**Hand-over note: hire firm, pallet store**

The customer hires out pallet stores to food and drink packers, mostly for one season. They want a pallet shuttle with its own stacker crane, which carries it between lanes and levels, plus the short piece of track and racking it works in. Crews change at every site and the kit gets knocked about.

**Loads**
- Steel pallets: 1,200 across the lane, 1,000 along it, 150 high.
- A loaded pallet weighs up to 1,500 kg and stands up to 850 mm high, pallet included. It must ride at least 25 mm clear of whatever it is stored on.
- Eight places on two levels: three deep on one side of the aisle, one deep on the other.

**Pace**
- Empty shuttle: 0.9 m/s. Crane: 0.9 m/s along the aisle, since customers will add lanes. This first set needs 600 mm of crane travel each way.
- One level up or down within 10 s.
- The shuttle works an 8-hour shift, its motors running a quarter of the time. For shuttles, their service vans stock 48 V drives, 600 W at most.

**Site**
- Floor 7.5 x 6.5 m, 4 m clear height, indoors, with dust and scraps of wrap. Supply is a 400 V, 32 A three-phase socket.
- Loaded shuttles will be run into lane ends. Hand trucks will shove low parts with about 1 kN.
- Stop functions to EN ISO 13849-1, PL d. A fence keeps people out.

**Moving it**
- One lorry takes a set: 4,000 kg at most without pallets, no piece over 6 m. It must come apart and go up again on another floor.

**Volume and maker**
- 100 sets a year, built by a steel fabricator with a machine shop. There is no money for dies or closed moulds, and their press brakes stop at 3 m.

# The design

## What the loads come to

I estimate the shuttle at 260 kg and the crane at 1,800 kg, of which the hoisted carriage is 390 kg.

- Shuttle wheels, laden: 1,760 kg x 9.81 / 8 = 2.2 kN each. When one row hangs over a gap, the next row's wheels take up to 5 kN, reckoned as a stiff body on the other three rows.
- Hoist: (390 + 260 + 1,500) x 9.81 = 21.1 kN.
- Crane wheels: 3,560 kg x 9.81 / 2 = 17.5 kN each.
- Pallet lift: 14.7 kN.

## Getting under the pallet

The pallet stands on stepped rails, 170 above the ledge on which the shuttle's wheels run. The shuttle's two lifting strips lie at 158 when down, 12 under the pallet. A stroke of 45 takes them to 203, so the load rides 33 clear.

| Choice | Taken | Rejected, and why |
|---|---|---|
| Shuttle wheels | Eight, in pairs 203 apart | Four: 4.3 kN each, and no partner carries a corner over the gap between crane and lane |
| Lift | Four cranks of 22.5 throw on two cross shafts | Four screw jacks: a right-angle drive at each corner, and threads standing in dust |
| Crane | A mast on each side of the carriage | One mast: with guide rollers 0.56 m apart in height, 21.1 kN x 1.05 m / 0.56 m = 40 kN on them |
| Crane track | One floor rail and a head rail | Two floor rails: a second rail to level at every new site |

At the top of its stroke a crank stands at dead centre, so the load puts no torque on the drive.

## Fitting two levels under 4 m

The lowest ledge height is a stack: bottom beam top at 355, buffer 60, overtravel 22, cross beam 80 and rail lip 45 give 562. The next level is 1,425 higher. A pallet raised there has its underside at 2,190, and the crane's top beam starts at 3,175. That leaves 985 for an 850 load. Uprights end at 3,612.

## Four drives

| Axis | Needed | Available |
|---|---|---|
| Shuttle travel, 48 V 600 W | Rolling at 0.02: 345 N | 1.9 N m x 18.8 x 0.9 / 0.06 m = 535 N |
| Lift, 48 V 500 W | 14.7 kN x 22.5 mm = 331 N m, plus strips and friction | Gearbox 260 N m x 25/14 x 0.96 = 446 N m |
| Hoist, 5.5 kW | 21.1 kN | 36.2 N m x 96 x 0.9 / 0.12 m = 26 kN |
| Crane travel, 2.2 kW | 3,560 kg x 0.4 m/s² + about 350 N rolling = 1.8 kN | 14.6 N m x 19 x 0.95 / 0.125 m = 2.1 kN |

Only one crane wheel is driven. It carries about half the weight, so at a friction of 0.1 it grips up to 0.1 x 9.81 / 2 = 0.49 m/s². The idle wheel's drag and the weight that shifts between the wheels use up most of the rest, so ramps are held to 0.4, and the grip is to be tested.

The carriage hangs on two 11 mm ropes that break at 76 kN each: 152 / 21.1 = 7.2 times the load. Clips to EN 13411-5 aren't meant for regular hoisting, so a pressed ferrule to EN 13411-3 closes each rope's eye. It holds 0.9 of the rope's strength, which leaves 6.5 times the load. Chains couple all eight shuttle wheels, so a wheel at the gap doesn't cost the drive.

As the laden shuttle rolls off the dock it tips the crane by up to 17.3 kN x 0.31 m = 5.4 kN m. The head rail, 3.3 m above the floor rail, holds that with 1.6 kN.

## Taking the blows

- Crane ends: zone switches hold it to 0.55 m/s, so 3,560 kg brings 540 J to a 700 J buffer.
- Lane ends: a laden shuttle at its full 1.0 m/s brings 880 J to two such buffers.
- Floor: a 40 mm kerb crosses each lane mouth and keeps scraps and truck wheels out of the crane's track. I count on it for no rack stiffness.

## Rails and beams

Rack frames stand 1,300 apart. With a stored pallet on one side and a laden shuttle on the other, a beam gets 9.4 kN from each rail. Pinned at its ends, a 50 x 50 x 4 beam would reach about 240 MPa, past its yield. Knee plates, bolted to the uprights at points 300 apart, therefore hold its ends against turning.

The rail's ledge is the tighter spot: 2.2 kN x 42 mm, spread over the 203 wheel pitch of 4 mm sheet, gives about 170 MPa. Beside a gap, 5 kN spread over 330 makes about 240, just past yield if the ledge's lip carries nothing. The lane rails are therefore S355MC, which yields at 355. The dock rails see every crossing and are 5 thick.

## How a steel shop makes a hundred

| Family | Material | Process and what it asks |
|---|---|---|
| Shuttle frame | S235 | Laser-cut, folded, welded; side plates start 2 over thickness, then faced and bored as a pair |
| Shuttle skins | DC01 | Laser-cut, ends folded; screwed on |
| Masts, bottom and top beams | S355 hollow section | Sawn; drilled plates welded on |
| Dock and short lane rails | S235, S355MC | Laser-cut, three folds |
| 4 m lane rails, uprights | S355MC, S235 | Too long for the brakes, and rolls cost like dies: laser-cut, then folded by a firm with a longer brake |
| Housings, wheel hubs, axles | C45 | Turned, with bearing seats in one chucking where possible |
| Lift shafts | 42CrMo4 | Turned; keyseats milled in one line, which times the cranks |
| Tyres | Polyurethane | Poured round the hub in a plain ring mould |
| Chain guides | Acetal | Cut from plate |

Motors, gearboxes, chains, bearings, ropes, sheaves, crane rail, battery and controls are bought, apart from two kinds of small circuit board.

## Power, signals and who may move

The shuttle has a 48 V 30 Ah battery and charges at 10 A in the dock. Its 48 V leads run down one side, signals and 24 V down the other. The crane draws from a conductor rail; a trailing cable serves the carriage.

Two safety relays, linked by radio, let either crane or shuttle travel. Light beams watch both gaps. A waiting shuttle gets torque only when it sees two marks on the crane, which are there only if the dock stands at its lane and level.

## Putting it up and keeping it going

1. Lay track and kerbs, bolt up and level the racking.
2. Set the bottom beam on its rail in the aisle, stand the carriage over it on blocks, prop both on both sides, and slide the masts in between its rollers. Bolt on top beam and hoist, and reeve the ropes.
3. Keep the crane propped on both sides so that it can't tip, lower the head rail between its rollers, and set the shuttle in the dock.

The battery lifts out under two hatches. A wheel comes off after one end screw. Wheel and shaft bearings are sealed, and brushes sweep the ledges ahead of the wheels.

## Check against the brief

| Target | Verdict |
|---|---|
| 1,500 kg | Drives, ropes and rope ends: met. Carriage catch: missed. Lane rails' steel: met for yield, with about 240 MPa against 355; fatigue at the ledge's bend is to be worked out. Wheel bearings at the gap: missed, as the outer one gets 5 kN x 95 / 59 = 8.1 kN and a 6205 is rated at 7.8 static; bigger ones must be drawn. These, rail ledge and rack joints: to be load tested |
| 850 high, 25 clear | Met: 985 and 33 |
| Eight places | Met: 3 x 1,000 + 2 x 100 = 3,200 in 3,676, and 1,000 in 1,076 |
| Shuttle 0.9 m/s | Met: 1.0 |
| Crane 0.9 m/s, 600 each way | 660 each way, with 40 more to the buffers: met. Drive gives 0.99: met for the longer aisle that the speed is meant for. This short track is all end zone and holds it to 0.55; without that, ramps of 0.4 over 1.32 m would still allow only √(0.4 x 1.32) = 0.73 |
| Level in 10 s | Met: 1,425 / 190 = 7.5 s plus ramps, which may add 2.5 s: 0.08 m/s² is enough |
| 48 V, 600 W | Met for both shuttle drives |
| 8 h | To be tested: 1,440 Wh / 8 h = 180 W, with motors at 150 W and controls near 30. No reserve without dock charging, and losses come on top: the docked time it needs is to be worked out |
| 7.5 x 6.5 m, 4 m high | Standing: met, 6.76 x 5.67 and 3.61. Under 4 m the crane can't be lifted over the racks, and the 2.5 m of floor beside them is too short for its 3.3 m, so it has to be built on its rail: to be tried |
| 400 V, 32 A | Met: hoist 17 A and crane travel 8 at their peaks, charger and controls about 2, make 27; the 25 A breaker bears that briefly |
| Dust and wrap | Cabinet: missed, as its air slots have no filters; these must be added, and its heat worked out. Brushes: to be tested |
| Lane-end blows | Buffer energy at the closed ends: met. Lane mouths: missed, as nothing solid stops a shuttle there. Racking: to be tested |
| 1 kN shove | Kerb 115 MPa if its ends are anchored; the anchors are still to be chosen. Code tape's carrier: missed, as 1 kN at its top, 178 up, makes 356 MPa even if spread over the 750 between anchors; it needs a guard. Other low parts: to be tested |
| PL d | To be validated |
| 4,000 kg, 6 m pieces | 3,460 kg estimated, which leaves 540 for stops, catch, props and the other changes: to be weighed. Longest piece 5.14 m: met |
| No dies | Ribs pressed in strip facings and lower beams: not shown, as they need a tool; stock beading rolls must be found, or the ribs dropped |
| Moves between sites | Coming apart: met, as racking, masts and track are bolted. Props for the crane: missed; their feet and their hold on the crane are to be worked out |

Weak spots, all still open:

- Lane mouths and dock ends have no mechanical stop; sensors and brakes do that job. Each must get a stop that opens only where dock and lane meet, sized for 880 J. The one-deep lane leaves it 76 mm before the waiting shuttle, so its fit is to be checked.
- The ropes stretch by roughly 10 mm as a laden shuttle rolls on, so the hoist must re-level during the crossing. Whether it keeps within the safety relay's 8 mm is to be tested laden.
- Both drums sit on one shaft, and no separate catch grips the masts. The carriage must get one that bites at overspeed; its grip and weight are to be worked out.
- The shuttle's brake has no hand release. A dead shuttle is towed against it, at about 1.5 kN. It must get a release, unless the buyer agrees to such towing.

To be done next:

1. Work out stops, catch, props and the other changes named above, and draw them into the model below, which still lacks them. It isn't released before that.
2. Price the long folds. The release needn't wait for this.

design.py (build123d, millimetres) builds the pieces and their assembly, and ends with product, the parts list, where each made piece names the folder of its shop programs. Its other words: bodies: what moves as one, the first standing still; joins: how the copies of a body hold; joints: a tree, each at 0 in the pose drawn; stops: copies that meet at the end of a range; couples: gears, screws, belts and cables; followers: pushed along until they touch; cables: drawn only; order: each copy with the way it comes from, and how far; show: about six seconds of the product at work; stands: false if it is held, hung or bolted down; mounted: what a wall, door or bench holds; carries: the load of its use; yearly: how many are made in a year; spec: the ratings, loads, sizes and flows of such a product; drives: what moves each axis; tools: tool points with their payload. Part 1 of 7:

FILE: design.py
"""Two-way pallet shuttle, docked in the hoist carriage of its carrier, a twin-mast stacker crane, in a stretch of aisle between two lanes of racking."""

import math
from functools import cache

from build123d import *


# ---------------------------------------------------------------- sizes

UP, DOWN = (0, 0, 1), (0, 0, -1)
RIGHT, LEFT = (1, 0, 0), (-1, 0, 0)
AWAY, NEAR = (0, 1, 0), (0, -1, 0)
BOTH = (-1, 1)
ABOVE = (Align.CENTER, Align.CENTER, Align.MIN)
BELOW = (Align.CENTER, Align.CENTER, Align.MAX)

# ISO metric coarse threads and their tap drills, ISO 273 clearance holes, DIN 6885 keys (width, height, depth in shaft, depth in hub)
PITCH = {4: 0.7, 5: 0.8, 6: 1, 8: 1.25, 10: 1.5, 12: 1.75, 14: 2, 16: 2, 20: 2.5}
CORE = {4: 3.3, 5: 4.2, 6: 5, 8: 6.8, 10: 8.5, 12: 10.2, 14: 12, 16: 14, 20: 17.5}
CLEAR = {4: 4.5, 5: 5.5, 6: 6.6, 8: 9, 10: 11, 12: 13.5, 16: 17.5, 20: 22}
KEY = {20: (6, 6, 3.5, 2.8), 25: (8, 7, 4, 3.3), 30: (8, 7, 4, 3.3), 32: (10, 8, 5, 3.3), 40: (12, 8, 5, 3.3), 50: (14, 9, 5.5, 3.8), 70: (20, 12, 7.5, 4.9)}
SINK = {4: (4.8, 9), 6: (6.6, 13.5)}  # hole and cone for ISO 10642 heads
STANDOFF_D, CLINCH_D = {3: 4.2, 5: 7.1}, 6.4  # holes for press-in standoffs, and for M5 self-clinching nuts
SET_SCREW = 8
WASHER_T = 1.6  # ISO 7089, M6 and M8
SLIP = 0.04  # play of a pilot or a hub, taken off the shaft
SEAT, SNUG = 0.01, 0.01  # play of a bearing's outer ring in its H7 seat, and grip of its inner ring on its k5 journal
END_PLAY = 0.25  # of the outer rings each way, so that the frame's width can't pinch the bearings
LEAD_IN = 0.5

# ISO 606 roller chains: pitch, roller, inner width, tooth width, plate height, width over plates, pin, planes of the rows
CHAIN_08B = (12.7, 8.5, 7.75, 7.2, 11.8, 14.4, 4.45, (0,))
CHAIN_10B = (15.875, 10.16, 9.65, 9.1, 14.7, 16.6, 5.08, (0,))
DUPLEX_10B = (*CHAIN_10B[:7], (0, -16.59))
# Stock sprockets: chain, teeth, bore, hub, length
TRAVEL_SPROCKET = (CHAIN_08B, 20, 30, 64, 28)
TRAVEL_PINION = (CHAIN_08B, 17, 20, 52, 28)
LIFT_SPROCKET = (DUPLEX_10B, 25, 40, 95, 45)
LIFT_PINION = (DUPLEX_10B, 14, 32, 54, 40)
TIMING_SPROCKET = (CHAIN_10B, 22, 40, 80, 30)
# Chain loops: driven sprocket, driving sprocket, links; all even, so that none needs a cranked link
TRAVEL_LOOP = (TRAVEL_SPROCKET, TRAVEL_PINION, 46)
PAIR_LOOP = (TRAVEL_SPROCKET, TRAVEL_SPROCKET, 52)
AXLE_LOOP = (TRAVEL_SPROCKET, TRAVEL_SPROCKET, 128)
LIFT_LOOP = (LIFT_SPROCKET, LIFT_PINION, 34)  # pulls 6 kN of the 44 at which it breaks
TIMING_LOOP = (TIMING_SPROCKET, TIMING_SPROCKET, 82)  # 3.4 kN of 22
# Planetary servo gearmotors: flange, gearbox length, pilot, bolt circle, thread, shaft, shaft length, overhang of the chain
SMALL_GEARBOX = (80, 110, 50, 90, 6, 20, 40, 35)
LIFT_GEARBOX = (115, 175, 80, 130, 8, 32, 58, 30)
MOTOR_W, MOTOR_L, MOTOR_PLUGS, PLUG_H = 80, 165, ((100, 22), (145, 16)), 52  # plugs: place and diameter
MOTOR_PLATE_T, TAKE_UP = 10, 3
JACK_LUG, JACK_AT = (12, 25, 20), (-70, 35)


def pitch_radius(sprocket):
    return sprocket[0][0] / 2 / math.sin(math.pi / sprocket[1])


def centres(loop):
    """Distance between the sprockets of a taut chain."""
    large, small, links = loop
    free = links - (large[1] + small[1]) / 2
    return large[0][0] / 4 * (free + math.sqrt(free ** 2 - 2 * ((large[1] - small[1]) / math.pi) ** 2))


def upper_run(sprocket):
    """The lower and the upper edge of a level chain's upper run, from the shafts' middle."""
    return [pitch_radius(sprocket) + s * sprocket[0][4] / 2 for s in BOTH]


# Aisle track, from the floor
SLEEPER, SLEEPER_Y, SLEEPER_X, ANCHOR_EDGE = (120, 15), (-170, 280), range(-2400, 2401, 600), 22
FLOOR_RAIL_L, FLOOR_RAIL_H, RAIL_HEAD, RAIL_WEB, RAIL_FOOT = 5140, 65, (55, 25), 31, (150, 9)  # DIN 536 A55 crane rail
RAIL_TOP = SLEEPER[1] + FLOOR_RAIL_H
RAIL_CLIP, RAIL_CLIP_Y = (60, 18), (58, 97, 120)  # nose, screw and heel
STOP_POST, STOP_POST_H, STOP_FOOT, STOP_FOOT_TOE = (120, 120, 6), 320, (260, 240, 20), 12
CONDUCTOR_Y, CONDUCTOR_L, CONDUCTOR_W, CONDUCTOR_Z, CONDUCTOR_SCREW_Y = 200, 4900, 90, (60, 115), 256
CONDUCTOR_POLES = {-33: "brown", -11: "black", 11: "grey", 33: "green"}
CARRIER_RUN = 700  # each way: a little less than one lane pitch in all
OVERRUN = 40  # from a vehicle's last place to its buffers
END_ZONE, END_TRIP = 1400, CARRIER_RUN - OVERRUN / 2  # a trip at full speed stops the carrier in 1240; on this short track the zones of both ends are one
FLAG_W, FLAG_T, FLAG_PITCH, FLAG_GAP, FLAG_L, FLAG_ANCHORS = 34, 2, 40, 24, END_ZONE + 240, 750
FLAG_Y, FLAG_TEETH, FLAG_LUG = 350, (64, 88), 118
TAPE, TAPE_Y, TAPE_Z = (FLAG_L - 20, 47, 0.3), 390, 148

# Flat laser sensors, from the lens: the beam runs along z
FLAT_SENSOR, FLAT_LENS = (32, 12, 20), 8
FLAT_HOLES = [(x, -16) for x in (-4, 20)]
# Main switches, for a keyed 22 hole (IEC 60947-5-1)
ISOLATOR, ISOLATOR_NECK, ISOLATOR_KEY, ISOLATOR_KNOB = (48, 48, 50), 12, (13, 3.2), (64, 14, 32)  # knob: diameter, collar, height
ISOLATOR_POLES, CHARGE_POLE, POLE_DEPTH = (-15, -5, 5, 15), (-8, 8), 40

UPRIGHT, UPRIGHT_Z, UPRIGHT_H, RACK_SPAN, RACK_FOOT = (90, 70, 3), 62, 3550, 1390, (110, 90, 15)
RACK_PITCH, RACK_SLOT, RACK_SLOTS, RACK_ROWS, SIDE_HOLE_Y = 75, (26, 12), 46, 40, 15
UPRIGHT_X = (RACK_SPAN + UPRIGHT[0]) / 2
INNER_ROW = UPRIGHT_X - RACK_ROWS / 2
LEVELLER, LEVELLER_STEM = (150, 8, 34), (20, 120)  # dish: diameter, rim, height; stem: thread, top


def rack_z(k):
    """The height of the k-th round hole in an upright's face; the slots and the side holes lie half-way between."""
    return UPRIGHT_Z + UPRIGHT_H / 2 + (k - RACK_SLOTS / 2) * RACK_PITCH


# Stepped rails, from the corner between web and ledge
GAUGE, RAIL_H, LEDGE_W, LIP, FLANGE_W = 1000, 170, 70, 45, 46
DOCK_L, DOCK_T, LANE_T, DOCK_GAP, FRAME_PITCH = 1300, 5, 4, 15, 1300
ROW_Z, ROW_PITCH, LIP_HOLE_Z, RAIL_END = 125, 50, -26, 50
LANE_L, LONG_LANE_L = (spans * FRAME_PITCH + 2 * RAIL_END for spans in (1, 3))  # the near lane has one pallet place, the far one three
BRACKET_T, DOCK_BRACKET_FOOT, LANE_BRACKET_FOOT = 20, 120, 50
LEDGE, LEVEL_PITCH = rack_z(6), 19 * RACK_PITCH
LANE_MOUTH = DOCK_L / 2 + DOCK_GAP
LANE_STOP, LANE_STOP_BACK, LANE_BUFFER = (60, 60, 3), 120, (350, 62)
STOP_CHEEK_T, STOP_CHEEK_EDGE = 10, 15
STOP_CHEEK_SCREWS = [LANE_STOP_BACK - RAIL_END - k * ROW_PITCH for k in (1, 2, 3)]  # in the web's own holes
BUFFER_D, BUFFER_L, BUFFER_STUD, BUFFER_Z = 80, 120, 30, 250  # each takes 700 J in a stroke of 90
BUFFER_PLATE, BUFFER_STUB, BUFFER_STUB_L = (80, 80, 12), (60, 60, 3), 90

# Beams and braces of the racking, all bolted to the uprights
UPPER_BEAM, LOWER_BEAM, UPPER_DROP, LOWER_Z = (50, 50, 4), (50, 60, 2), 56, 245
UPRIGHT_Y = (UPRIGHT[1] - UPPER_BEAM[0]) / 2  # from its beams, whose faces are flush with its own
RACK_FACE = LANE_MOUTH + RAIL_END - UPPER_BEAM[0] / 2
BEAM_RIBS, BEAM_RIB = (4, 10), (RACK_SPAN - 130, 3, 1)  # count and pitch; length and width of the top, height
CONNECTOR_T, CONNECTOR_EDGE, CONNECTOR_TONGUE, CONNECTOR_Z = 8, 16, (50, 40), (rack_z(1), rack_z(2))
KNEE_SCREW_Z, KNEE_Z, KNEE_HEAD = 2 * RACK_PITCH, (155, 195), (50, 80)  # from the ledge: shoulder under the pallets, head; the head's width at its top and its root
BRACE, BRACE_END, BRACE_STEP, BRACE_COUNT = (40, 30, 3), 20, 8, 5  # a brace to each eight side holes
BRACE_RUN, BRACE_RISE = FRAME_PITCH - 2 * (UPRIGHT_Y + SIDE_HOLE_Y), (BRACE_STEP - 1) * RACK_PITCH
BRACE_SPAN = math.hypot(BRACE_RUN, BRACE_RISE)
FIRST_BAY = LANE_MOUTH + LANE_L / 2
BAYS = {FIRST_BAY: 0, FIRST_BAY + 2 * FRAME_PITCH: 0, -FIRST_BAY: 1}  # the middle of each pair of braced frames, and the side hole at which its zigzag starts
GUIDE_H, GUIDE_T, GUIDE_Z, GUIDE_MOUTH = 100, 3, rack_z(9.5), 672
GUIDE_L, GUIDE_FLARE, GUIDE_LIP, GUIDE_LIP_FLARE = 600, 6, 50, 25  # length and angle of the face, and of the lip that leads a pallet out
GUIDE_RIB_T, GUIDE_RIB_Z = 3, 40
LANE_MARK, LANE_MARK_X, LANE_MARK_Z = (4, 30, 0.5), -300, LEDGE - UPPER_DROP - UPPER_BEAM[1] / 2
PORTAL, PORTAL_Z, SOCKET_HOLE = (80, 40, 4), rack_z(RACK_SLOTS - 0.5), 25
HEAD_RAIL, HEAD_RAIL_L, HEAD_RAIL_SCREWS = (100, 10), 3400, (35, 70)  # EN 10056 angle
HEAD_RAIL_Z = PORTAL_Z - PORTAL[1] / 2

# Floor bracing, as it lies on the far side
FLOOR_BAR, FLOOR_BAR_L, SILL_Y, FLOOR_TIE_X = (40, 40, 2), 1600, 420, -240
FLOOR_STRUT, FLOOR_STRUT_Y, FLOOR_SPAR_Y, FLOOR_SPAR_L = (30, 30, 2), 580, 755, 860
FLOOR_STRUT_L = FLOOR_BAR_L / 2 + FLOOR_TIE_X - FLOOR_BAR[0] / 2
DIAGONAL_RUN, DIAGONAL_ANGLE = 230, 30

# Carrier
BOTTOM_BEAM, BOTTOM_BEAM_L, BOTTOM_BEAM_Z, HEAD_PLATE = (250, 250, 8), 2560, 230, (280, 280, 15)
BEAM_TOP = BOTTOM_BEAM_Z + BOTTOM_BEAM[1] / 2
MAST, MAST_L, MAST_X = (200, 300, 6), 2730, 1050
MAST_PLATE, MAST_OPENING, MAST_FLANGE_T, MAST_PAD_T = (340, 320), (220, 120), 20, 25
MAST_SCREWS = [(x, s * 132) for x in (-140, 0, 140) for s in BOTH]
MAST_Z = BEAM_TOP + MAST_PAD_T + MAST_FLANGE_T
MAST_BAR, MAST_BAR_X, MAST_BAR_Z = (50, 40), 945, (500, 2720)
MAST_BAR_FACE = MAST[0] / 2 + MAST_BAR[1]
TOP_BEAM, TOP_BEAM_L = (200, 200, 6), 2640
TOP_BEAM_Z = MAST_Z + MAST_L + MAST_FLANGE_T + MAST_PAD_T + TOP_BEAM[1] / 2
TRACK_ROLLER, TRACK_STUD, TRACK_PLAY = (72, 29, 40, 1), (24, 1.5, 49.5, 25), 0.5  # KRE72: diameter, width, core, collar; thread, pitch, length, threaded length
ECCENTRIC, TRACK_NUT, TRACK_SEAT = (28, 22, 1), (36, 12), 25  # KRE72: its eccentric's diameter, length and throw; ISO 4035 nut; depth of the H7 seat
HEAD_PAD, HEAD_PAD_X, HEAD_ROLLER_Y = (100, 160), 550, (HEAD_RAIL[1] + TRACK_ROLLER[0]) / 2 + TRACK_PLAY
CRANE_DUCT, CRANE_DUCT_X, CRANE_DUCT_Z, MAST_DUCT_X, MAST_DUCT_Z = (60, 500, 60), (-870, -290, 290, 870), 300, 1150, (850, 1600)

# The carrier's wheels and their boxes, from the axle
CARRIER_WHEEL_D, CARRIER_WHEEL_W, CARRIER_AXLE_D, CARRIER_AXLE_L, CARRIER_AXLE_X = 250, 80, 50, 310, 1450
CARRIER_AXLE_Z = RAIL_TOP + CARRIER_WHEEL_D / 2
CARRIER_KEY, COLLAR, DRIVE_SEAT, DRIVE_KEY = 70, (78, 19), (40, 160), 100
WHEEL_PLATE_T, WHEEL_PLATE_Y, AXLE_SLOT, WHEEL_COVER_T, BUMPER = 20, 85, 56, 8, (200, 15)
WHEEL_PLATE_X, WHEEL_PLATE_Z = (BOTTOM_BEAM_L / 2 + HEAD_PLATE[2] - CARRIER_AXLE_X, 200), (-90, BEAM_TOP - CARRIER_AXLE_Z)
FLANGE_UNIT, FLANGE_UNIT_BOLTS, INSERT_Z, INSERT_SCREW = (143, 16, 108, 40), 111, 22, 25  # UCF210: side and thickness of its flange, diameter and height of its boss
FOOT_PAD, FOOT_ROLLER_X, FOOT_ROLLER_Y = ((140, 330), 210), 290, (RAIL_HEAD[0] + TRACK_ROLLER[0]) / 2 + TRACK_PLAY
FOOT_PAD_HOLES = [(-120, 0), (20, 0)]  # from the rollers; screws through them hold the plate on the mill
STOP_POST_X = CARRIER_AXLE_X + WHEEL_PLATE_X[1] + BUMPER[1] + CARRIER_RUN + BUFFER_L + BUFFER_PLATE[2] + BUFFER_STUB_L
# Bevel gearmotors: the case behind and before the shaft, its height and width, the motor's diameter and length
CARRIER_GEARBOX, HOIST_GEARBOX = (100, 130, 210, 150, 180, 430), (190, 300, 400, 280, 230, 600)
TERMINAL_BOX, TERMINAL_BOX_AT, GEARBOX_FOOT = (130, 60, 110), 90, 30
GEARBOX_Y = (CARRIER_AXLE_L + DRIVE_SEAT[1]) / 2
TORQUE_EYE, TORQUE_BOSS = (-150, 110), (40, GEARBOX_Y - CARRIER_GEARBOX[3] / 2 - WHEEL_PLATE_Y)
SHAFT_WASHER, DRUM_WASHER, SHAFT_THREAD = (17.5, 55, 8), (17.5, 90, 8), 32

# Hoist: two ropes of 76 kN
ROPE_D, ROPE_X, ROPE_Y = 11, 780, 240
HOIST_RANGE = (-22, LEVEL_PITCH + 25)
HOIST_BED, HOIST_BOLTS, HOIST_HEIGHT, HOIST_Z = (460, 390, 20), (400, 336), 265, 850
HOIST_X = MAST_X + MAST[1] / 2 + HOIST_BED[2] + HOIST_HEIGHT
DRUM_D, DRUM_L, DRUM_BORE, DRUM_KEY = 240, 100, 70, 80  # its diameter on the rope's middle
DRUM_LEAD, DRUM_GROOVE, DRUM_CHEEK, DEAD_TURNS = 13, (4.8, 3.5), (170, 300, 10), 3  # groove: the width of its floor, its depth
DRUM_OUTSIDE, HOIST_SHAFT_END = DRUM_D - ROPE_D + 2 * DRUM_GROOVE[1], ROPE_Y + DRUM_L / 2 - 1
ROPE_SLOT, ROPE_CLAMP, ROPE_CLAMP_R, ROPE_CLAMP_SCREWS = (124, 130, 120), (60, 40, 16), 118, 36  # slot: radius, start, arc
SHEAVE_D, SHEAVE_RIM, SHEAVE_HUB, SHEAVE_AXLE_D = 250, (275, 36), (40, 55, 50), 60  # hub: bore, outside, width
KEEPER, KEEPER_Y, KEEPER_GAP = (90, 40, 5), (185, 265), 2  # its eye's diameter, its arms' width and thickness; its back and its tips; its gap to the rim
NUT_HOLE = SHEAVE_AXLE_D  # in the top beam, for the head rollers' nuts and their socket
HEAD_SHEAVE_X = HOIST_X - (DRUM_D + SHEAVE_D) / 2
SHEAVE_Z = {s: TOP_BEAM_Z - s * 42 for s in (1, -1)}  # by the side of the aisle, so that the two head sheaves' axles pass each other
EYE_R, EYE_TAPER, ROPE_EYE_Z, ROPE_TAIL, ROPE_END, FERRULE, FERRULE_Z = 25, 15, 1020, 138, 730, (24, 50), 85  # heights from the eye; ferrule: diameter and length
ROPE_LEG = ROPE_D / 2 + 0.1
THIMBLE_W, JAW, JAW_SHANK, ANCHOR_LUG, ANCHOR_DROP = 18, (40, 11, 40), (20, 170), (85, 100, 25), 100  # jaw: width, ear, throat
ANCHOR_PIN, ANCHOR_PIN_HEAD, ANCHOR_PIN_END = (16, 40), (24, 11), (12, 18)  # ISO 7379: shoulder, head and thread
PIN_WASHER, PIN_NUT = (13, 24, 2.5), (12, 19, 12)  # ISO 7089 and DIN 985

# Carriage
FRAME_TOP = LEDGE - LIP
MAIN_BEAM, MAIN_L, MAIN_Y, SIGHT_HOLE, SIGHT_Z = (80, 160, 4), 1800, 600, 18, -32
CROSS_BEAM, CROSS_X = (160, 80, 5), 800
CROSS_Z, CROSS_FACE = FRAME_TOP - CROSS_BEAM[1] / 2, CROSS_X - CROSS_BEAM[0] / 2
CARRIAGE_BUFFER = (100, FRAME_TOP - CROSS_BEAM[1] + HOIST_RANGE[0] - BEAM_TOP, 20)  # diameter, height, stud
ROLLER_BLOCK, SIDE_ROLLER_Z, THRUST_PLATE, THRUST_ROLLER_Z = (60, 80), (570, 1132), (165, 100), (680, 950)
NUT_WINDOW = (56, 50, 7)  # in a roller block: height, length, corner radius
SIDE_ROLLER_X, SIDE_ROLLER_Y = MAST_BAR_X - 15, MAST_BAR_FACE + TRACK_PLAY + TRACK_ROLLER[0] / 2
THRUST_ROLLER_X, THRUST_ROLLER_Y = MAST_BAR_X - (MAST_BAR[0] + TRACK_ROLLER[0]) / 2 - TRACK_PLAY, SIDE_ROLLER_Y - ROLLER_BLOCK[0] / 2
HOIST_STOP, HOIST_STOP_Z = (60, 40, 80), SIDE_ROLLER_Z[1] + ROLLER_BLOCK[1] / 2 + HOIST_RANGE[1]
DOCK_ARM, DOCK_ARM_X, DOCK_ARM_Z, DOCK_SENSOR_Y = (100, 30, 8), -230, FRAME_TOP - 30, 485
MAIN_FACE = MAIN_Y + MAIN_BEAM[0] / 2
GAP_SENSOR_Y, GAP_SENSOR_Z, GAP_CABLE_X, REFLECTOR = MAIN_FACE + FLAT_SENSOR[1] / 2, FRAME_TOP - 37, 90, (40, 35, 2)
LINE_MARK, LINE_MARK_Z = (10, 30, 0.5), FRAME_TOP - 26  # as wide as the rollers' play and the carrier's 2 each way
JUNCTION, JUNCTION_Y, JUNCTION_SCREWS, HEIGHT_SENSOR_Y = (160, 60, 50), -120, 180, 60
CABLE_ARM, CABLE_ARM_REACH, CABLE_ARM_Z, TRAILING_D = (135, 60, 10), 110, (CROSS_Z, 2050), 12  # on the carriage and on the mast
LOOP_Y = MAST[0] / 2 + CABLE_ARM_REACH

# The carriage's cheeks and posts, from the top of its frame
CHEEK_X, CHEEK_L, CHEEK_H, CHEEK_WALL, CHEEK_LIP, CHEEK_PLATE_T, CHEEK_PANEL_T = (725, 835), 750, 695, 4, 32, 12, 2
CHEEK_SCREW_EDGE, CHEEK_SCREW_PITCH, ROPE_OPENING = 17, 222, (76, 90)
FOOT_X, FOOT_L, FOOT_HIGH, FOOT_SLOPE, FOOT_RIB_T = (758, 868), 185, 258, 35, 10
FOOT_LOW, FOOT_RUN = FOOT_HIGH - FOOT_L * math.tan(math.radians(FOOT_SLOPE)), FOOT_L / math.cos(math.radians(FOOT_SLOPE))
PROFILE, POST_X, POST_H, TIE_Z = 40, 780, 1400, 660  # a level's highest load passes under the top rails
TIE_L = MAIN_Y - PROFILE / 2 - CHEEK_L / 2
ANGLE_T, ANGLE_HOLE, SLOT_LIP = 5, 22, 4.3
NUT_BAR = (60, 30, 10)

# Control cabinet, over the driven wheel
CABINET_X, CABINET_D, CABINET_L, CABINET_H, CABINET_T, CABINET_LIP = -1435, 350, 750, 900, 2, 25
CABINET_BEAM, CABINET_BEAM_X, BASE_L, BASE_T = (60, 100, 5), 95, 830, 5
ARM_END = BEAM_TOP + WHEEL_COVER_T
CABINET_Z = ARM_END + CABINET_BEAM[1] + BASE_T
CABLE_HOLE, CABLE_HOLES, EARTH_AT = 50, {"travel": (25, 235), "hoist": (25, -170), "mains": (25, -270)}, (130, -40)
VENT, VENT_PITCH, VENT_COUNT, VENT_Z = (60, 5), 20, 10, (120, 800)
GEAR_RAIL, GEAR_RAIL_X, GEAR_Z = (10, 30), -82, (730, 600)  # the control plate, then the power plate
INVERTER, INVERTER_Z, INVERTER_HOLES, INVERTER_PITCH = (130, 260, 150), 360, 276, 40
INVERTER_TERMINALS = ("supply", "bus", "torque off", "encoder", "motor")
MAINS_MODULES = {"Terminal block": 54, "Mains contactor": 54, "Mains breaker": 54, "Mains fuse": 36}
ROOF_BUTTON_X, ROOF_SWITCH_Y, ROOF_STOP_Y = 130, 100, 300
COLLECTOR_T, COLLECTOR_SCREWS = 8, (180, 215)
SENSOR_ARM, SENSOR_ARM_Y, READER, READER_SCREWS, READER_WINDOW = (40, 8), 320, (60, 40, 30), 44, 24
ZONE_SWITCH_SPAN, ZONE_SWITCH_Z, END_SWITCH_Z = 1.25 * FLAG_PITCH, sum(FLAG_TEETH) / 2, 104  # the odd quarter of a pitch tells the way

# Shuttle, from the middle of its plan and the top of the ledge
SHUTTLE_Y = 220
WIDTH, LENGTH, BODY_W, DECK_W = 960, 1000, 740, 590
BOTTOM, RECESS, SEAM, DECK, STRIP_TOP = -22, 72, 129, 140, 158
SKIN, PLATE_T, BELLY_T = 3, 4, 8
FLOOR, UNDER_DECK = BOTTOM + BELLY_T, DECK - SKIN
FRAME_L = LENGTH - 2 * SKIN
SIDE_X, SIDE_T, SIDE_STOCK, SIDE_TOP, SHOULDER, SHOULDER_Y = 350, 10, 12, 114, 76, 482
FLANK_T, FLANK_Z, FLANK_SCREWS = 2, (96, 146), [(y, 104) for y in (-410, 0, 410)]
SIDE_OUT = SIDE_X + SIDE_T
BULKHEAD_Y, BULKHEAD_FLANGE, BULKHEAD_W, BULKHEAD_STEP, BULKHEAD_ROWS = (-82, 54), 50, 530, 78, (17, 39)
BEARER_Y, BEARER_W, BEARER_ROWS = 315, 340, (14, 36)
DECK_JOINTS, DECK_GAP, HATCH_GAP = (-110, 290), 1, 3
HATCH_X, HATCH_SCREW = DECK_W / 4, 100
PAD_X, FORK_PAD = 330, (50, 900, 12)  # the pads are the shuttle's lowest point

# Ends, from the outer face of the shell
SHELL_R, SHELL_FLANGE, WING, END_FLANGE, END_ROW = 4, 38, 30, 60, 49
PANEL_W, PANEL_Z, PANEL_R, PANEL_T = 726, (-15, 122), 26, 2
NOTCH_W, NOTCH_Z = 70, (26, 93)
NAMEPLATE, NAMEPLATE_AT, NAMEPLATE_R = (238, 80), (-185, 66), 22
LAMP_X, LAMP_Z, LAMP_D, LAMP_SLOT = (77, 127, 177), 83, 22, (146, 47)
DISPLAY, DISPLAY_Z = (45, 35), 50
WINDOW, WINDOW_Z = (54, 27), 111.5
UP_SENSOR_X, UP_SENSOR_Y, UP_SLOT, UP_SCREWS = 100, 24, (30, 9), 23
PANE, LENS_Y, RANGE_TILT, SPACING_TILT = (62, 35, 3), 14, 13, 35  # the beams meet a stored pallet's face from 900 to 255 ahead, and from 295 to 85
SENSOR_BLOCK, SENSOR_BLOCK_Y, SENSOR_BLOCK_SCREWS = (12, 34, 50), 35, 22
LINE_X, LINE_Y, LINE_Z, LINE_TILT = SIDE_OUT + FLAT_SENSOR[1] / 2, 60, -30, -20  # the beams pass under the shell
FLOOR_SENSOR = (180, 22)
HANDLE_X, HANDLE_Z, HANDLE_L, HANDLE_HOLES, HANDLE_H = 240, 10, 175, 150, 36
EYE_Z, EYE_TURN = -2, 12
PANEL_SCREWS = [(s * x, z) for s in BOTH for x, z in ((325, 100), (50, 100), (50, 8))]
HANDLE_SCREWS = [(s * HANDLE_X + t * HANDLE_HOLES / 2, HANDLE_Z) for s in BOTH for t in BOTH]
COVER_SCREW_X = [s * HATCH_X + t * HATCH_SCREW for s in BOTH for t in BOTH]
END_BOARD, END_BOARD_HOLES, END_BOARD_Y = (120, 56), (110, 46), 13

# Corners
BLOCK, BLOCK_Y, BLOCK_Z = (117, 75, 20), 15, 61
BLOCK_SCREW_Y, GUARD_SCREW_X, WING_SCREW_Y = (22, 53), (35, 95), 8
DOWEL, DOWEL_Y = (6, 20), (7, 68)  # ISO 2338 m6 in reamed holes
ROLLER_D, ROLLER_H, ROLLER_PLAY, ROLLER_Y = 64, 24, 2.5, 437
ROLLER_X = GAUGE / 2 - ROLLER_PLAY - ROLLER_D / 2
BLOCK_TOP = BLOCK_Z + BLOCK[2] / 2
GUARD_STEP, CORNER_SENSOR, BRUSH_AT, BRUSH_HOLES = (420, 12), (450, 38), (456, 19), 28
GLAND_AT, LINE_GLAND_AT = (420, 30), (448, 38)

WHEEL_D, WHEEL_W, WHEEL_X, TYRE_T = 120, 45, 435, 6
AXLE_Z = WHEEL_D / 2
AXLE_Y = centres(AXLE_LOOP) / 2
STUB_Y = AXLE_Y - centres(PAIR_LOOP)
AXLE_D, JOURNAL_D, AXLE_END, STUB_START = 30, 25, 465, 305
HUB_L, HUB_RECESS, WASHER, WHEEL_KEY = 31, 70, (34, 4), 25
WHEEL_BEARING = (25, 52, 15)  # 6205
WHEEL_BEARING_X = (355, 414)
HOUSING_PILOT, HOUSING_FLANGE, HOUSING_BODY, HOUSING_BOLTS, HOUSING_LIP = 60, (92, 10), 62, 76, (46, 3)
CIRCLIP = (55, 2, 2.15)  # DIN 472 for a 52 bore: groove, ring, groove's width
HOUSING_END = WHEEL_BEARING_X[1] + WHEEL_BEARING[2] + END_PLAY + HOUSING_LIP[1]
SPACER_D = 32
PAIR_X, LONG_X, DRIVE_X, LIFT_X = 332, 279, 240, 226  # planes of the chains; of the duplex one, its inner row
PAIR_SHOE, PAIR_SHOE_SCREWS, PAIR_SHOE_RISE, SHOE_SPACER = (104, 15, 12), (44, 14), 34, (6.4, 16, 10)  # length, thickness, crown; the rise takes up 2 per cent

THROW = 22.5
LIFT_Y = centres(TIMING_LOOP) / 2
LIFT_D, LIFT_SHOULDER, LIFT_KEY, TIMING_KEY = 40, 343, 56, 40
LIFT_BEARING, LIFT_ABUTMENT = (30, 62, 25), 36  # BS2-2206-2RS: its spherical rollers follow the shaft's bending; shoulder, spacer and lip keep off its seals
LIFT_PILOT, LIFT_FLANGE, LIFT_BOLTS, LIFT_LIP = 70, (102, 11), 85, 56
CRANK_X, CRANK_T, CRANK_D, CRANK_NOSE, CRANK_KEY = 373, 25, 52, 28, 28
CRANK_EAR, CRANK_SLIT, CRANK_SCREW_Y = (44, 31), 2, 23
FOLLOWER, FOLLOWER_SHANK = (32, 14, 12), 11  # KR32 cam follower: roller, width, stud; the stud is plain before its M12 x 1.5
TRACK_Z = AXLE_Z - THROW + FOLLOWER[0] / 2
STRIP_X, STRIP_L, STRIP_T, STRIP_SKIRTS = (300, 475), 980, 4, (95, 124, 80)  # skirts: inner, outer, end
FACING, FACING_SHEET, RIB_COUNT, RIB_PITCH, RIB = (155, 964), 2, 16, 56, (135, 36, 1)
FACING_T = FACING_SHEET + RIB[2]
STRIP_MID = sum(STRIP_X) / 2
STRIP_UNDER = STRIP_TOP - FACING_T - STRIP_T
SPINE_X, SPINE_T, SPINE_LOW, TRACK_L = 406, 12, 100, 64
PIN_Y, PIN_D, PIN_LOW, PIN_PLAY, PIN_BLOCK = 446, 20, -9, 0.25, (40, 30)
BUSH = (26, 36, 32, 4)  # outside, length, flange, flange's height
SWITCH_X, SWITCH_CAM, SWITCH_GAP, SWITCH_Y = (140, 170), (56, 36, 12), 2, -180
TENSIONER, TENSIONER_SCREWS, TENSIONER_SLOT = (20, 40, 62), (40, 54), (37, 72)
LONG_CHAINS = {1: TRAVEL_SPROCKET, -1: TIMING_SPROCKET}  # by their side
SHOE, SHOE_R, SHOE_SCREWS, SHOE_X = (50, 13, 20), 40, (11, 7), LONG_X - 12
SHOE_PLATE_T, SHOE_PLATE_Z, SHOE_STEPS = 6, (48, 136), 10
SHOE_STEP = (upper_run(TIMING_SPROCKET)[1] - upper_run(TRAVEL_SPROCKET)[1]) / 2

BATTERY, BATTERY_EAR, BATTERY_SCREWS, PLUG_AT = (456, 132, 125), (254, 43), (245, 45), (-200, 124)
BATTERY_PEG, PLUG_NOTCH = (BATTERY_SCREWS[0], 15), (48, 105)
BATTERY_Y = sum(BULKHEAD_Y) / 2
GEAR_PLATE, GEAR_PLATE_Y, GEAR_PLATE_HOLES, GEAR_STANDOFF = (580, 88, 4), 408, (560, 44), 10
DIN_RAIL, DIN_X, DIN_SCREWS = (220, 35, 7.5), -116, 160  # EN 60715 top-hat rail
MODULE_D, MODULE_H, MODULE_LEDGE = 86, 66, 42
CONTROL_MODULES = {"PLC": 90, "Input module": 27, "Radio": 36, "Safety relay": 63}
POWER_MODULES = {"Breaker": 36, "Fuse": 27, "Contactor": 54, "Converter": 54}
DRIVER, DRIVER_X, DRIVER_HOLES, TERMINAL_PITCH = (140, 76, 36), 180, 128, 16
DRIVER_TERMINALS = ("supply", "motor", "brake", "encoder", "bus", "torque off", "resistor")
MAIN_BOARD, MAIN_BOARD_X, MAIN_BOARD_HOLES, BOARD_STANDOFF, BOARD_T = (110, 76), 50, (100, 66), 10, 1.6
MAIN_BOARD_PLUGS = {"Supply": (-34, 28), "Safety": (-14, 28), "Rear": (22, 28), "PLC": (-22, -28), "Front": (22, -28)}
END_BOARD_PLUGS = {"Amber lamp": (-47, -8), "Stop button": (-47, 8), "Power button": (-26, 21), "Up sensor 2": (-41, 21), "Range sensor": (-12, 21), "Spacing sensor": (12, 21),
                   "Up sensor 1": (41, 21), "Corner sensor 1": (-41, -20), "Corner sensor 2": (41, -20), "Floor sensor": (-24, -20), "Line sensor 1": (-30, -12), "Line sensor 2": (36, -12),
                   "Trunk": (53, 0)}
DUCT, NARROW_DUCT, DUCT_X, DUCT_Y = (40, 290, 25), (25, 290, 25), 306, (-235, 207)  # the shuttle's lie between the planes of the chains
CABLE_GUARD, CABLE_GUARD_Y, CABLE_GUARD_Z = (57, 3), 397, (20, 88)
CHARGE_PLATE, CHARGE_AT, CHARGE_SCREW_Y, CHARGE_BOSS, CHARGE_BOSS_Y = (60, 144, 6), (-120, 420), (-30, 30), (16, 14), 60
CHARGE_ARM_Z = FRAME_TOP - 45
ANTENNA, ANTENNA_HOLE, SHUTTLE_ANTENNA, CARRIER_ANTENNA = (46, 8), 9, (-55, -300), (35, -103)
SENSOR_DUCTS, SENSOR_DUCT_Z = ((-480, -1), (-480, 1), (80, 1)), FRAME_TOP - 96

# The load, in the far lane's third place
PALLET, CARTON, CARTON_T = (1200, 1000, 150), (595, 1000, 680), 6
FAR_RUN, NEAR_RUN = (LANE_MOUTH + length - LANE_STOP_BACK - LANE_STOP[0] / 2 - BUFFER_PLATE[2] - BUFFER_L - PANEL_T - LENGTH / 2 for length in (LONG_LANE_L, LANE_L))
PALLET_Y = FAR_RUN - OVERRUN

# Screws: standard, thread, length. Grade 8.8, and 10.9 on the gearboxes. Those in the drives, wheels, cranks and pins, and the rollers' studs, are set with medium threadlocker
SCREWS = {
    "Housing screw": ("ISO4762", 8, 20), "Lift housing screw": ("ISO10642", 6, 20), "End screw": ("ISO4762", 8, 20),
    "Pin screw": ("ISO7380", 8, 16), "Block screw": ("ISO4762", 10, 25), "Guard screw": ("ISO7380", 5, 12),
    "Brush screw": ("ISO7380", 4, 12), "Panel screw": ("ISO7380", 4, 10), "Handle screw": ("ISO4762", 6, 20),
    "Cover screw": ("ISO10642", 4, 8), "Sensor screw": ("ISO10642", 4, 12), "Board screw": ("ISO7380", 3, 6),
    "Plate screw": ("ISO7380", 5, 10), "Gear screw": ("ISO7380", 4, 6), "Battery screw": ("ISO4762", 5, 10),
    "Tensioner screw": ("ISO4762", 6, 25), "Small gearbox screw": ("ISO4017", 6, 20), "Large gearbox screw": ("ISO4017", 8, 25),
    "Set screw": ("ISO4026", 6, SET_SCREW), "Bearing screw": ("ISO4017", 14, 35), "Web screw": ("ISO7380", 10, 20),
    "Lip screw": ("ISO7380", 8, 16), "Base screw": ("ISO4762", 6, 12), "Cabinet screw": ("ISO7380", 5, 8),
    "Angle screw": ("ISO4762", 8, 16), "Profile screw": ("ISO4762", 8, 55), "Collector screw": ("ISO4762", 6, 20),
    "Conductor screw": ("ISO4762", 5, 8), "Lid screw": ("ISO7380", 5, 8), "Foot screw": ("ISO4762", 8, 20),
    "Jack screw": ("ISO4017", 8, 30), "Charge screw": ("ISO10642", 6, 12), "Crank screw": ("ISO4762", 8, 40),
    "Pair shoe screw": ("ISO4017", 6, 35), "Chain shoe screw": ("ISO4762", 5, 25), "Cheek screw": ("ISO4017", 10, 16),
    "Brace screw": ("ISO4017", 10, 25), "Guide screw": ("ISO7380", 8, 16), "Reader screw": ("ISO4762", 4, 16),
    "Inverter screw": ("ISO4762", 5, 12), "Flat sensor screw": ("ISO4762", 4, 20), "Junction screw": ("ISO4762", 5, 8),
    "Rail screw": ("ISO4017", 12, 30), "Beam screw": ("ISO4017", 8, 12), "Portal screw": ("ISO4017", 8, 12),
    "Head rail screw": ("ISO4017", 10, 30), "Mast screw": ("ISO4017", 16, 40), "Torque screw": ("ISO4017", 16, 50),
    "Hoist screw": ("ISO4017", 16, 50), "Shaft screw": ("ISO4017", 16, 35), "Drum screw": ("ISO4017", 16, 35),
    "Clamp screw": ("ISO4017", 10, 25), "Cheek panel screw": ("ISO7380", 5, 8),
    "Earth screw": ("ISO4017", 6, 12),
}


# ---------------------------------------------------------------- features that many pieces share

def at(x, y, z, axis=UP, key=None):
    """A place whose z lies along axis and whose x lies along key."""
    return Location(Plane((x, y, z), x_dir=key or (UP if axis[0] else RIGHT), z_dir=axis))


def on(frames, *places):
    """Each of the places, in each of the frames."""
    return [frame * place for frame in frames for place in places]


def grid(x, y):
    return [(s * x / 2, t * y / 2) for s in BOTH for t in BOTH]


def ring_of_four(circle):
    return grid(circle / math.sqrt(2), circle / math.sqrt(2))


def block(x, y, z, mode=Mode.ADD):
    """A box from its spans in x, y and z."""
    with Locations((sum(x) / 2, sum(y) / 2, sum(z) / 2)):
        Box(abs(x[1] - x[0]), abs(y[1] - y[0]), abs(z[1] - z[0]), mode=mode)


def rod(d, z0, z1, mode=Mode.ADD):
    """A cylinder on the z axis."""
    with Locations((0, 0, (z0 + z1) / 2)):
        Cylinder(d / 2, abs(z1 - z0), mode=mode)


def holes(places, d, depth):
    with Locations(*places):
        Hole(d / 2, depth)


def sunk_holes(places, thread, depth):
    with Locations(*places):
        CounterSinkHole(SINK[thread][0] / 2, SINK[thread][1] / 2, depth, 90)


def lead_ins(places, d):
    """The chamfer at the mouth of a bore."""
    with Locations(*places):
        Cone(d / 2 - LEAD_IN, d / 2 + LEAD_IN, 2 * LEAD_IN, align=BELOW, mode=Mode.SUBTRACT)


def blind_threads(places, thread, depth):
    """Tapped holes, with the core drilled three pitches deeper."""
    with Locations(*places):
        Cylinder(thread / 2, depth, align=BELOW, mode=Mode.SUBTRACT)
        Cylinder(CORE[thread] / 2, depth + 3 * PITCH[thread], align=BELOW, mode=Mode.SUBTRACT)


def keyseats(shaft, length, places):
    """Closed seats for DIN 6885 A keys, on the +x side of a shaft along z."""
    width, _, depth, _ = KEY[shaft]
    with BuildSketch() as seat:
        with Locations(*[(0, z) for z in places]):
            SlotOverall(length, width, rotation=90)
    return Plane.YZ.offset(shaft / 2 - depth) * seat.sketch


def keyed_bore(bore):
    """A hub's bore with its DIN 6885 keyway toward +x."""
    with BuildSketch() as section:
        Circle(bore / 2)
        Rectangle(bore / 2 + KEY[bore][3], KEY[bore][0], align=(Align.MIN, Align.CENTER))
    return section.sketch


def switch_hole():
    """A 22 hole with the recess for a main switch's key toward +x."""
    with BuildSketch() as section:
        Circle((LAMP_D + 0.5) / 2)
        Rectangle(*ISOLATOR_KEY, align=(Align.MIN, Align.CENTER))
    return section.sketch


def aimed(x, y, z, tilt):
    """A flat sensor y behind an end's face; its beam rises by the tilt, and crosses that face at the height z."""
    a = math.radians(tilt)
    return at(x, y, z - y * math.tan(a), (0, -math.cos(a), math.sin(a)), (0, math.sin(a), math.cos(a)))


def flat_screws(side):
    """The two screw places on one side of a flat sensor."""
    return [at(x, side * FLAT_SENSOR[1] / 2, z, (0, side, 0)) for x, z in FLAT_HOLES]


def half_section(*corners):
    """The section of a turned piece from its corners: (diameter, z), or (diameter, z, chamfer)."""
    spots, points = [Vector(c[0] / 2, c[1]) for c in corners], []
    for k, corner in enumerate(corners):
        ways = (spots[k - 1] - spots[k], spots[(k + 1) % len(spots)] - spots[k])
        points += [spots[k] + way.normalized() * corner[2] for way in ways] if len(corner) > 2 else [spots[k]]
    with BuildSketch(Plane.XZ) as section:
        Polygon(*points, align=None)
    return section.sketch


def folded(plane, points, t, r):
    """The section of a sheet that lies to the left of the points, folded at each with the inside radius r."""
    line = [Vector(*p) for p in points]
    lefts = [Vector(0, 0, 1).cross((b - a).normalized()) for a, b in zip(line, line[1:])]
    other = [line[0] + lefts[0] * t, *(p + (a + b) * t / (1 + a.dot(b)) for p, a, b in zip(line[1:], lefts, lefts[1:])), line[-1] + lefts[-1] * t]
    with BuildSketch() as section:
        Polygon(*line, *reversed(other), align=None)
        for k in range(1, len(line) - 1):
            inward = lefts[k - 1].cross(lefts[k]).Z > 0
            fillet(section.vertices().sort_by_distance(line[k])[0], r + t * inward)
            fillet(section.vertices().sort_by_distance(other[k])[0], r + t * (not inward))
    return plane * section.sketch


def box_section(plane, size):
    """EN 10219 hollow section: width, height, wall."""
    w, h, wall = size
    with BuildSketch(plane) as section:
        RectangleRounded(w, h, 2 * wall)
        RectangleRounded(w - 2 * wall, h - 2 * wall, wall, mode=Mode.SUBTRACT)
    return section.sketch


def pressed_ribs(count, pitch, rib, t):
    """Ribs along x, pressed up out of a sheet whose face lies at z = 0."""
    length, width, height = rib
    with BuildSketch(mode=Mode.PRIVATE) as roots:
        with GridLocations(0, pitch, 1, count):
            SlotOverall(length + 2 * height, width + 2 * height)
    extrude(roots.sketch, height, taper=45)
    extrude(Pos(0, 0, -t) * roots.sketch, height, taper=45, mode=Mode.SUBTRACT)


def hub_middle(sprocket):
    """Where a sprocket's key lies, from the plane of its chain's first row."""
    return (sprocket[4] - sprocket[0][3]) / 2 + sprocket[0][7][-1]


def hub_screw(sprocket):
    return (sprocket[4] + sprocket[0][7][-1]) / 2


def key_top(shaft):
    return shaft / 2 - KEY[shaft][2] + KEY[shaft][1]


# ---------------------------------------------------------------- shuttle frame

WHEEL_SEATS, LIFT_SEATS = [(s * y, AXLE_Z) for s in BOTH for y in (AXLE_Y, STUB_Y)], [(s * LIFT_Y, AXLE_Z) for s in BOTH]
LINE_SENSORS = [aimed(s * LINE_X, LINE_Y, LINE_Z, LINE_TILT) for s in (1, -1)]
RANGE_SENSOR, SPACING_SENSOR = (aimed(s * (SENSOR_BLOCK[0] + FLAT_SENSOR[1]) / 2, LENS_Y, WINDOW_Z, tilt) for s, tilt in ((1, RANGE_TILT), (-1, SPACING_TILT)))

@cache
def make_side_plate():
    """Its x runs along the shuttle, its y up. Through shafts drop into the slots. Outer face, seats and holes are machined in the welded frame"""
    end, step, wheels, lifts = FRAME_L / 2, SHOULDER_Y, WHEEL_SEATS, LIFT_SEATS
    with BuildPart() as plate:
        with BuildSketch():
            Polygon((-end, FLOOR), (end, FLOOR), (end, SHOULDER), (step, SHOULDER), (step, SIDE_TOP), (-step, SIDE_TOP), (-step, SHOULDER), (-end, SHOULDER), align=None)
            for y, slot in ((AXLE_Y, AXLE_D + 2), (LIFT_Y, LIFT_BEARING[0] + 2)):
                with Locations(*[(s * y, SIDE_TOP) for s in BOTH]):
                    Rectangle(slot, 2 * (SIDE_TOP - AXLE_Z), mode=Mode.SUBTRACT)
        extrude(amount=SIDE_T)
        holes(wheels, HOUSING_PILOT, SIDE_T)
        holes(lifts, LIFT_PILOT, SIDE_T)
        for seats, d in ((wheels, HOUSING_PILOT), (lifts, LIFT_PILOT)):
            lead_ins([(y, z, SIDE_T) for y, z in seats], d)
        holes([(y + a, z + b) for y, z in wheels for a, b in ring_of_four(HOUSING_BOLTS)], 8, SIDE_T)
        holes([(y + a, z + b) for y, z in lifts for a, b in ring_of_four(LIFT_BOLTS)], 6, SIDE_T)
        holes([(s * (LENGTH / 2 - BLOCK_Y - y), BLOCK_Z) for s in BOTH for y in BLOCK_SCREW_Y], CLEAR[10], SIDE_T)
        holes([(s * (LENGTH / 2 - BLOCK_Y - y), BLOCK_Z) for s in BOTH for y in DOWEL_Y], DOWEL[0], SIDE_T)
        holes([(y + s * PAIR_SHOE_SCREWS[0], z + PAIR_SHOE_SCREWS[1]) for y, z in lifts for s in BOTH], 6, SIDE_T)
        holes([(s * y, z) for s in BOTH for y, z in (GLAND_AT, LINE_GLAND_AT)], 12, SIDE_T)
        holes([(s * (LENGTH / 2 - screw.position.Y), screw.position.Z) for s in BOTH for screw in on(LINE_SENSORS[:1], *flat_screws(1))], 4, SIDE_T)
        holes(FLANK_SCREWS, 4, SIDE_T)
    return plate.part


@cache
def make_flank_cover():
    """Closes the gap between side plate and strip, and keeps fingers off the chains"""
    with BuildPart() as cover:
        with BuildSketch():
            with Locations((0, sum(FLANK_Z) / 2)):
                RectangleRounded(2 * SHOULDER_Y, FLANK_Z[1] - FLANK_Z[0], 2)
            for seats, flange in ((WHEEL_SEATS, HOUSING_FLANGE), (LIFT_SEATS, LIFT_FLANGE)):
                with Locations(*seats):
                    Circle(flange[0] / 2 + 1, mode=Mode.SUBTRACT)
            with Locations(*[(s * PIN_Y, FLANK_Z[1]) for s in BOTH]):
                RectangleRounded(PIN_BLOCK[0] + 10, 2 * (FLANK_Z[1] - SIDE_TOP), 3, mode=Mode.SUBTRACT)
        extrude(amount=FLANK_T)
        holes(FLANK_SCREWS, CLEAR[4], FLANK_T)
    return cover.part


@cache
def make_belly_plate():
    with BuildPart() as plate:
        Box(2 * SIDE_OUT, FRAME_L, BELLY_T, align=ABOVE)
        holes([(x, s * GEAR_PLATE_Y + y) for s in BOTH for x, y in grid(*GEAR_PLATE_HOLES)], STANDOFF_D[5], BELLY_T)
        holes([(CHARGE_AT[0], CHARGE_AT[1] + y) for y in CHARGE_SCREW_Y], 6, BELLY_T)
        holes([(CHARGE_AT[0], CHARGE_AT[1] + CHARGE_BOSS_Y)], CHARGE_BOSS[0] + 1, BELLY_T)
        holes([SHUTTLE_ANTENNA], ANTENNA_HOLE, BELLY_T)
        holes([(s * FLOOR_SENSOR[0], s * (FLOOR_SENSOR[1] - LENGTH / 2)) for s in BOTH], 12, BELLY_T)
    return plate.part


@cache
def make_end_plate():
    """The frame's end, behind the shell"""
    with BuildPart() as plate:
        extrude(folded(Plane.YZ, [(END_FLANGE, UNDER_DECK), (SKIN, UNDER_DECK), (SKIN, FLOOR)], PLATE_T, PLATE_T), SIDE_X, both=True)
        for s in BOTH:
            block((s * (DECK_W / 2 - 5), s * SIDE_X), (0, END_FLANGE), (SEAM - 10, DECK), Mode.SUBTRACT)
        block((-WINDOW[0] / 2 - 5, WINDOW[0] / 2 + 5), (0, 17), (NOTCH_Z[1], DECK), Mode.SUBTRACT)
        with BuildSketch(Plane.XZ):
            with Locations((0, DISPLAY_Z)):
                RectangleRounded(DISPLAY[0] + 4, DISPLAY[1] + 4, 2)
            with Locations(NAMEPLATE_AT):
                RectangleRounded(ISOLATOR[0] + 4, ISOLATOR[1] + 4, 2)
        extrude(amount=-10, mode=Mode.SUBTRACT)
        with BuildSketch(Plane.XY.offset(UNDER_DECK)):
            with Locations(*[(s * UP_SENSOR_X, UP_SENSOR_Y) for s in BOTH]):
                SlotOverall(*UP_SLOT)
        extrude(amount=-PLATE_T, mode=Mode.SUBTRACT)
        face = lambda spots: [at(x, SKIN, z, NEAR) for x, z in spots]
        holes(face([(x, LAMP_Z) for x in LAMP_X]), LAMP_D + 12, PLATE_T)
        holes(face(PANEL_SCREWS), 4, PLATE_T)
        holes(face(HANDLE_SCREWS), CLEAR[6], PLATE_T)
        holes(face([(0, EYE_Z)]), CLEAR[12], PLATE_T)
        holes(face([(x, DISPLAY_Z + z) for x, z in grid(*END_BOARD_HOLES)]), STANDOFF_D[3], PLATE_T)
        holes([(x, END_ROW, UNDER_DECK) for x in COVER_SCREW_X], 4, PLATE_T)
        sunk_holes(SENSOR_SCREWS, 4, PLATE_T)
    return plate.part


@cache
def make_bulkhead():
    """A wall of the battery bay, with ways for the long chains, the cables and the battery's plug"""
    with BuildPart() as wall:
        extrude(folded(Plane.YZ, [(0, FLOOR), (0, UNDER_DECK), (-BULKHEAD_FLANGE, UNDER_DECK)], PLATE_T, PLATE_T), SIDE_X, both=True)
        for s in BOTH:
            block((s * BULKHEAD_W / 2, s * SIDE_X), (-BULKHEAD_FLANGE, 0), (BULKHEAD_STEP, DECK), Mode.SUBTRACT)
        block([-PLUG_AT[0] + s * PLUG_NOTCH[0] / 2 for s in BOTH], (-BULKHEAD_FLANGE, 0), (PLUG_NOTCH[1], DECK), Mode.SUBTRACT)
        with BuildSketch(Plane.XZ):
            with Locations(*[(s * (BULKHEAD_W / 2 + DUCT_X + NARROW_DUCT[0] / 2) / 2, FLOOR) for s in BOTH]):
                RectangleRounded(DUCT_X + NARROW_DUCT[0] / 2 - BULKHEAD_W / 2, 88, 5)
            with Locations(*[(s * LONG_X, sum(TENSIONER_SLOT) / 2) for s in BOTH]):
                SlotOverall(TENSIONER_SLOT[1] - TENSIONER_SLOT[0] + 2, CLEAR[6], rotation=90)
        extrude(amount=PLATE_T, mode=Mode.SUBTRACT)
        holes([(x, -y, UNDER_DECK) for x in COVER_SCREW_X for y in BULKHEAD_ROWS], 4, PLATE_T)
    return wall.part


@cache
def make_deck_bearer():
    """Carries the joint between the hatches and the rear cover"""
    with BuildPart() as bearer:
        extrude(folded(Plane.YZ, [(0, FLOOR), (0, UNDER_DECK), (-BULKHEAD_FLANGE, UNDER_DECK)], PLATE_T, PLATE_T), BEARER_W / 2, both=True)
        with BuildSketch(Plane.XZ):
            with Locations((0, 80)):
                RectangleRounded(BEARER_W - 60, 70, 15)
        extrude(amount=PLATE_T, mode=Mode.SUBTRACT)
        holes([(s * HATCH_X, -y, UNDER_DECK) for s in BOTH for y in BEARER_ROWS], 4, PLATE_T)
    return bearer.part


def motor_plate(gearbox, x, y, foot=None):
    """Its x runs along the chain; the slots take up the chain's slack. The faces under gearbox and washers stay bare."""
    _, _, pilot, circle, thread, *_ = gearbox
    with BuildPart() as plate:
        block(x, y, (0, MOTOR_PLATE_T))
        if foot:
            block((x[0] - foot[0], x[0]), (y[0], y[0] + foot[1]), (0, MOTOR_PLATE_T))
        with BuildSketch():
            SlotCenterToCenter(2 * TAKE_UP, pilot + 0.5)
            with Locations(*ring_of_four(circle)):
                SlotCenterToCenter(2 * TAKE_UP, thread + 1.2)
        extrude(amount=MOTOR_PLATE_T, mode=Mode.SUBTRACT)
    return plate.part


@cache
def make_travel_motor_plate():
    return motor_plate(SMALL_GEARBOX, (-48, AXLE_Y - centres(TRAVEL_LOOP) + BULKHEAD_Y[0] - PLATE_T), (FLOOR - AXLE_Z, 48))


@cache
def make_lift_motor_plate():
    """Its foot runs on under the lift shaft, and spreads the chain's pull into the belly"""
    return motor_plate(LIFT_GEARBOX, (JACK_AT[0] - 10, LIFT_Y - centres(LIFT_LOOP) - BULKHEAD_Y[1] - PLATE_T), (FLOOR - AXLE_Z, 62), foot=(80, 45))


@cache
def make_jack_lug():
    """Its screw bears on the lift gearbox in line with the chain's tight run, sets the chain and takes its pull"""
    with BuildPart() as lug:
        Box(*JACK_LUG, align=ABOVE)
        holes([at(0, 0, JACK_LUG[2] / 2, RIGHT)], 8, JACK_LUG[0])
    return lug.part


@cache
def make_battery_tray():
    """A peg in one ear lets the battery in one way round only"""
    wall, (ear, top) = BATTERY[0] / 2 + 1, BATTERY_EAR
    with BuildPart() as tray:
        extrude(folded(Plane.XZ, [(ear, top), (wall, top), (wall, FLOOR + SKIN), (-wall, FLOOR + SKIN), (-wall, top), (-ear, top)], SKIN, SKIN), BATTERY[1] / 2 - 6, both=True)
        holes([(s * BATTERY_SCREWS[0], t * BATTERY_SCREWS[1], top) for s in BOTH for t in BOTH], CLINCH_D, SKIN)
        holes([(*BATTERY_PEG, top)], STANDOFF_D[5], SKIN)
    return tray.part


@cache
def make_switch_bracket():
    with BuildPart() as bracket:
        extrude(folded(Plane.YZ, [(0, AXLE_Z + 18), (0, FLOOR), (30, FLOOR)], SKIN, SKIN), 32, both=True)
        holes([at(x - sum(SWITCH_X) / 2, 0, AXLE_Z, NEAR) for x in SWITCH_X], 12, SKIN)
    return bracket.part
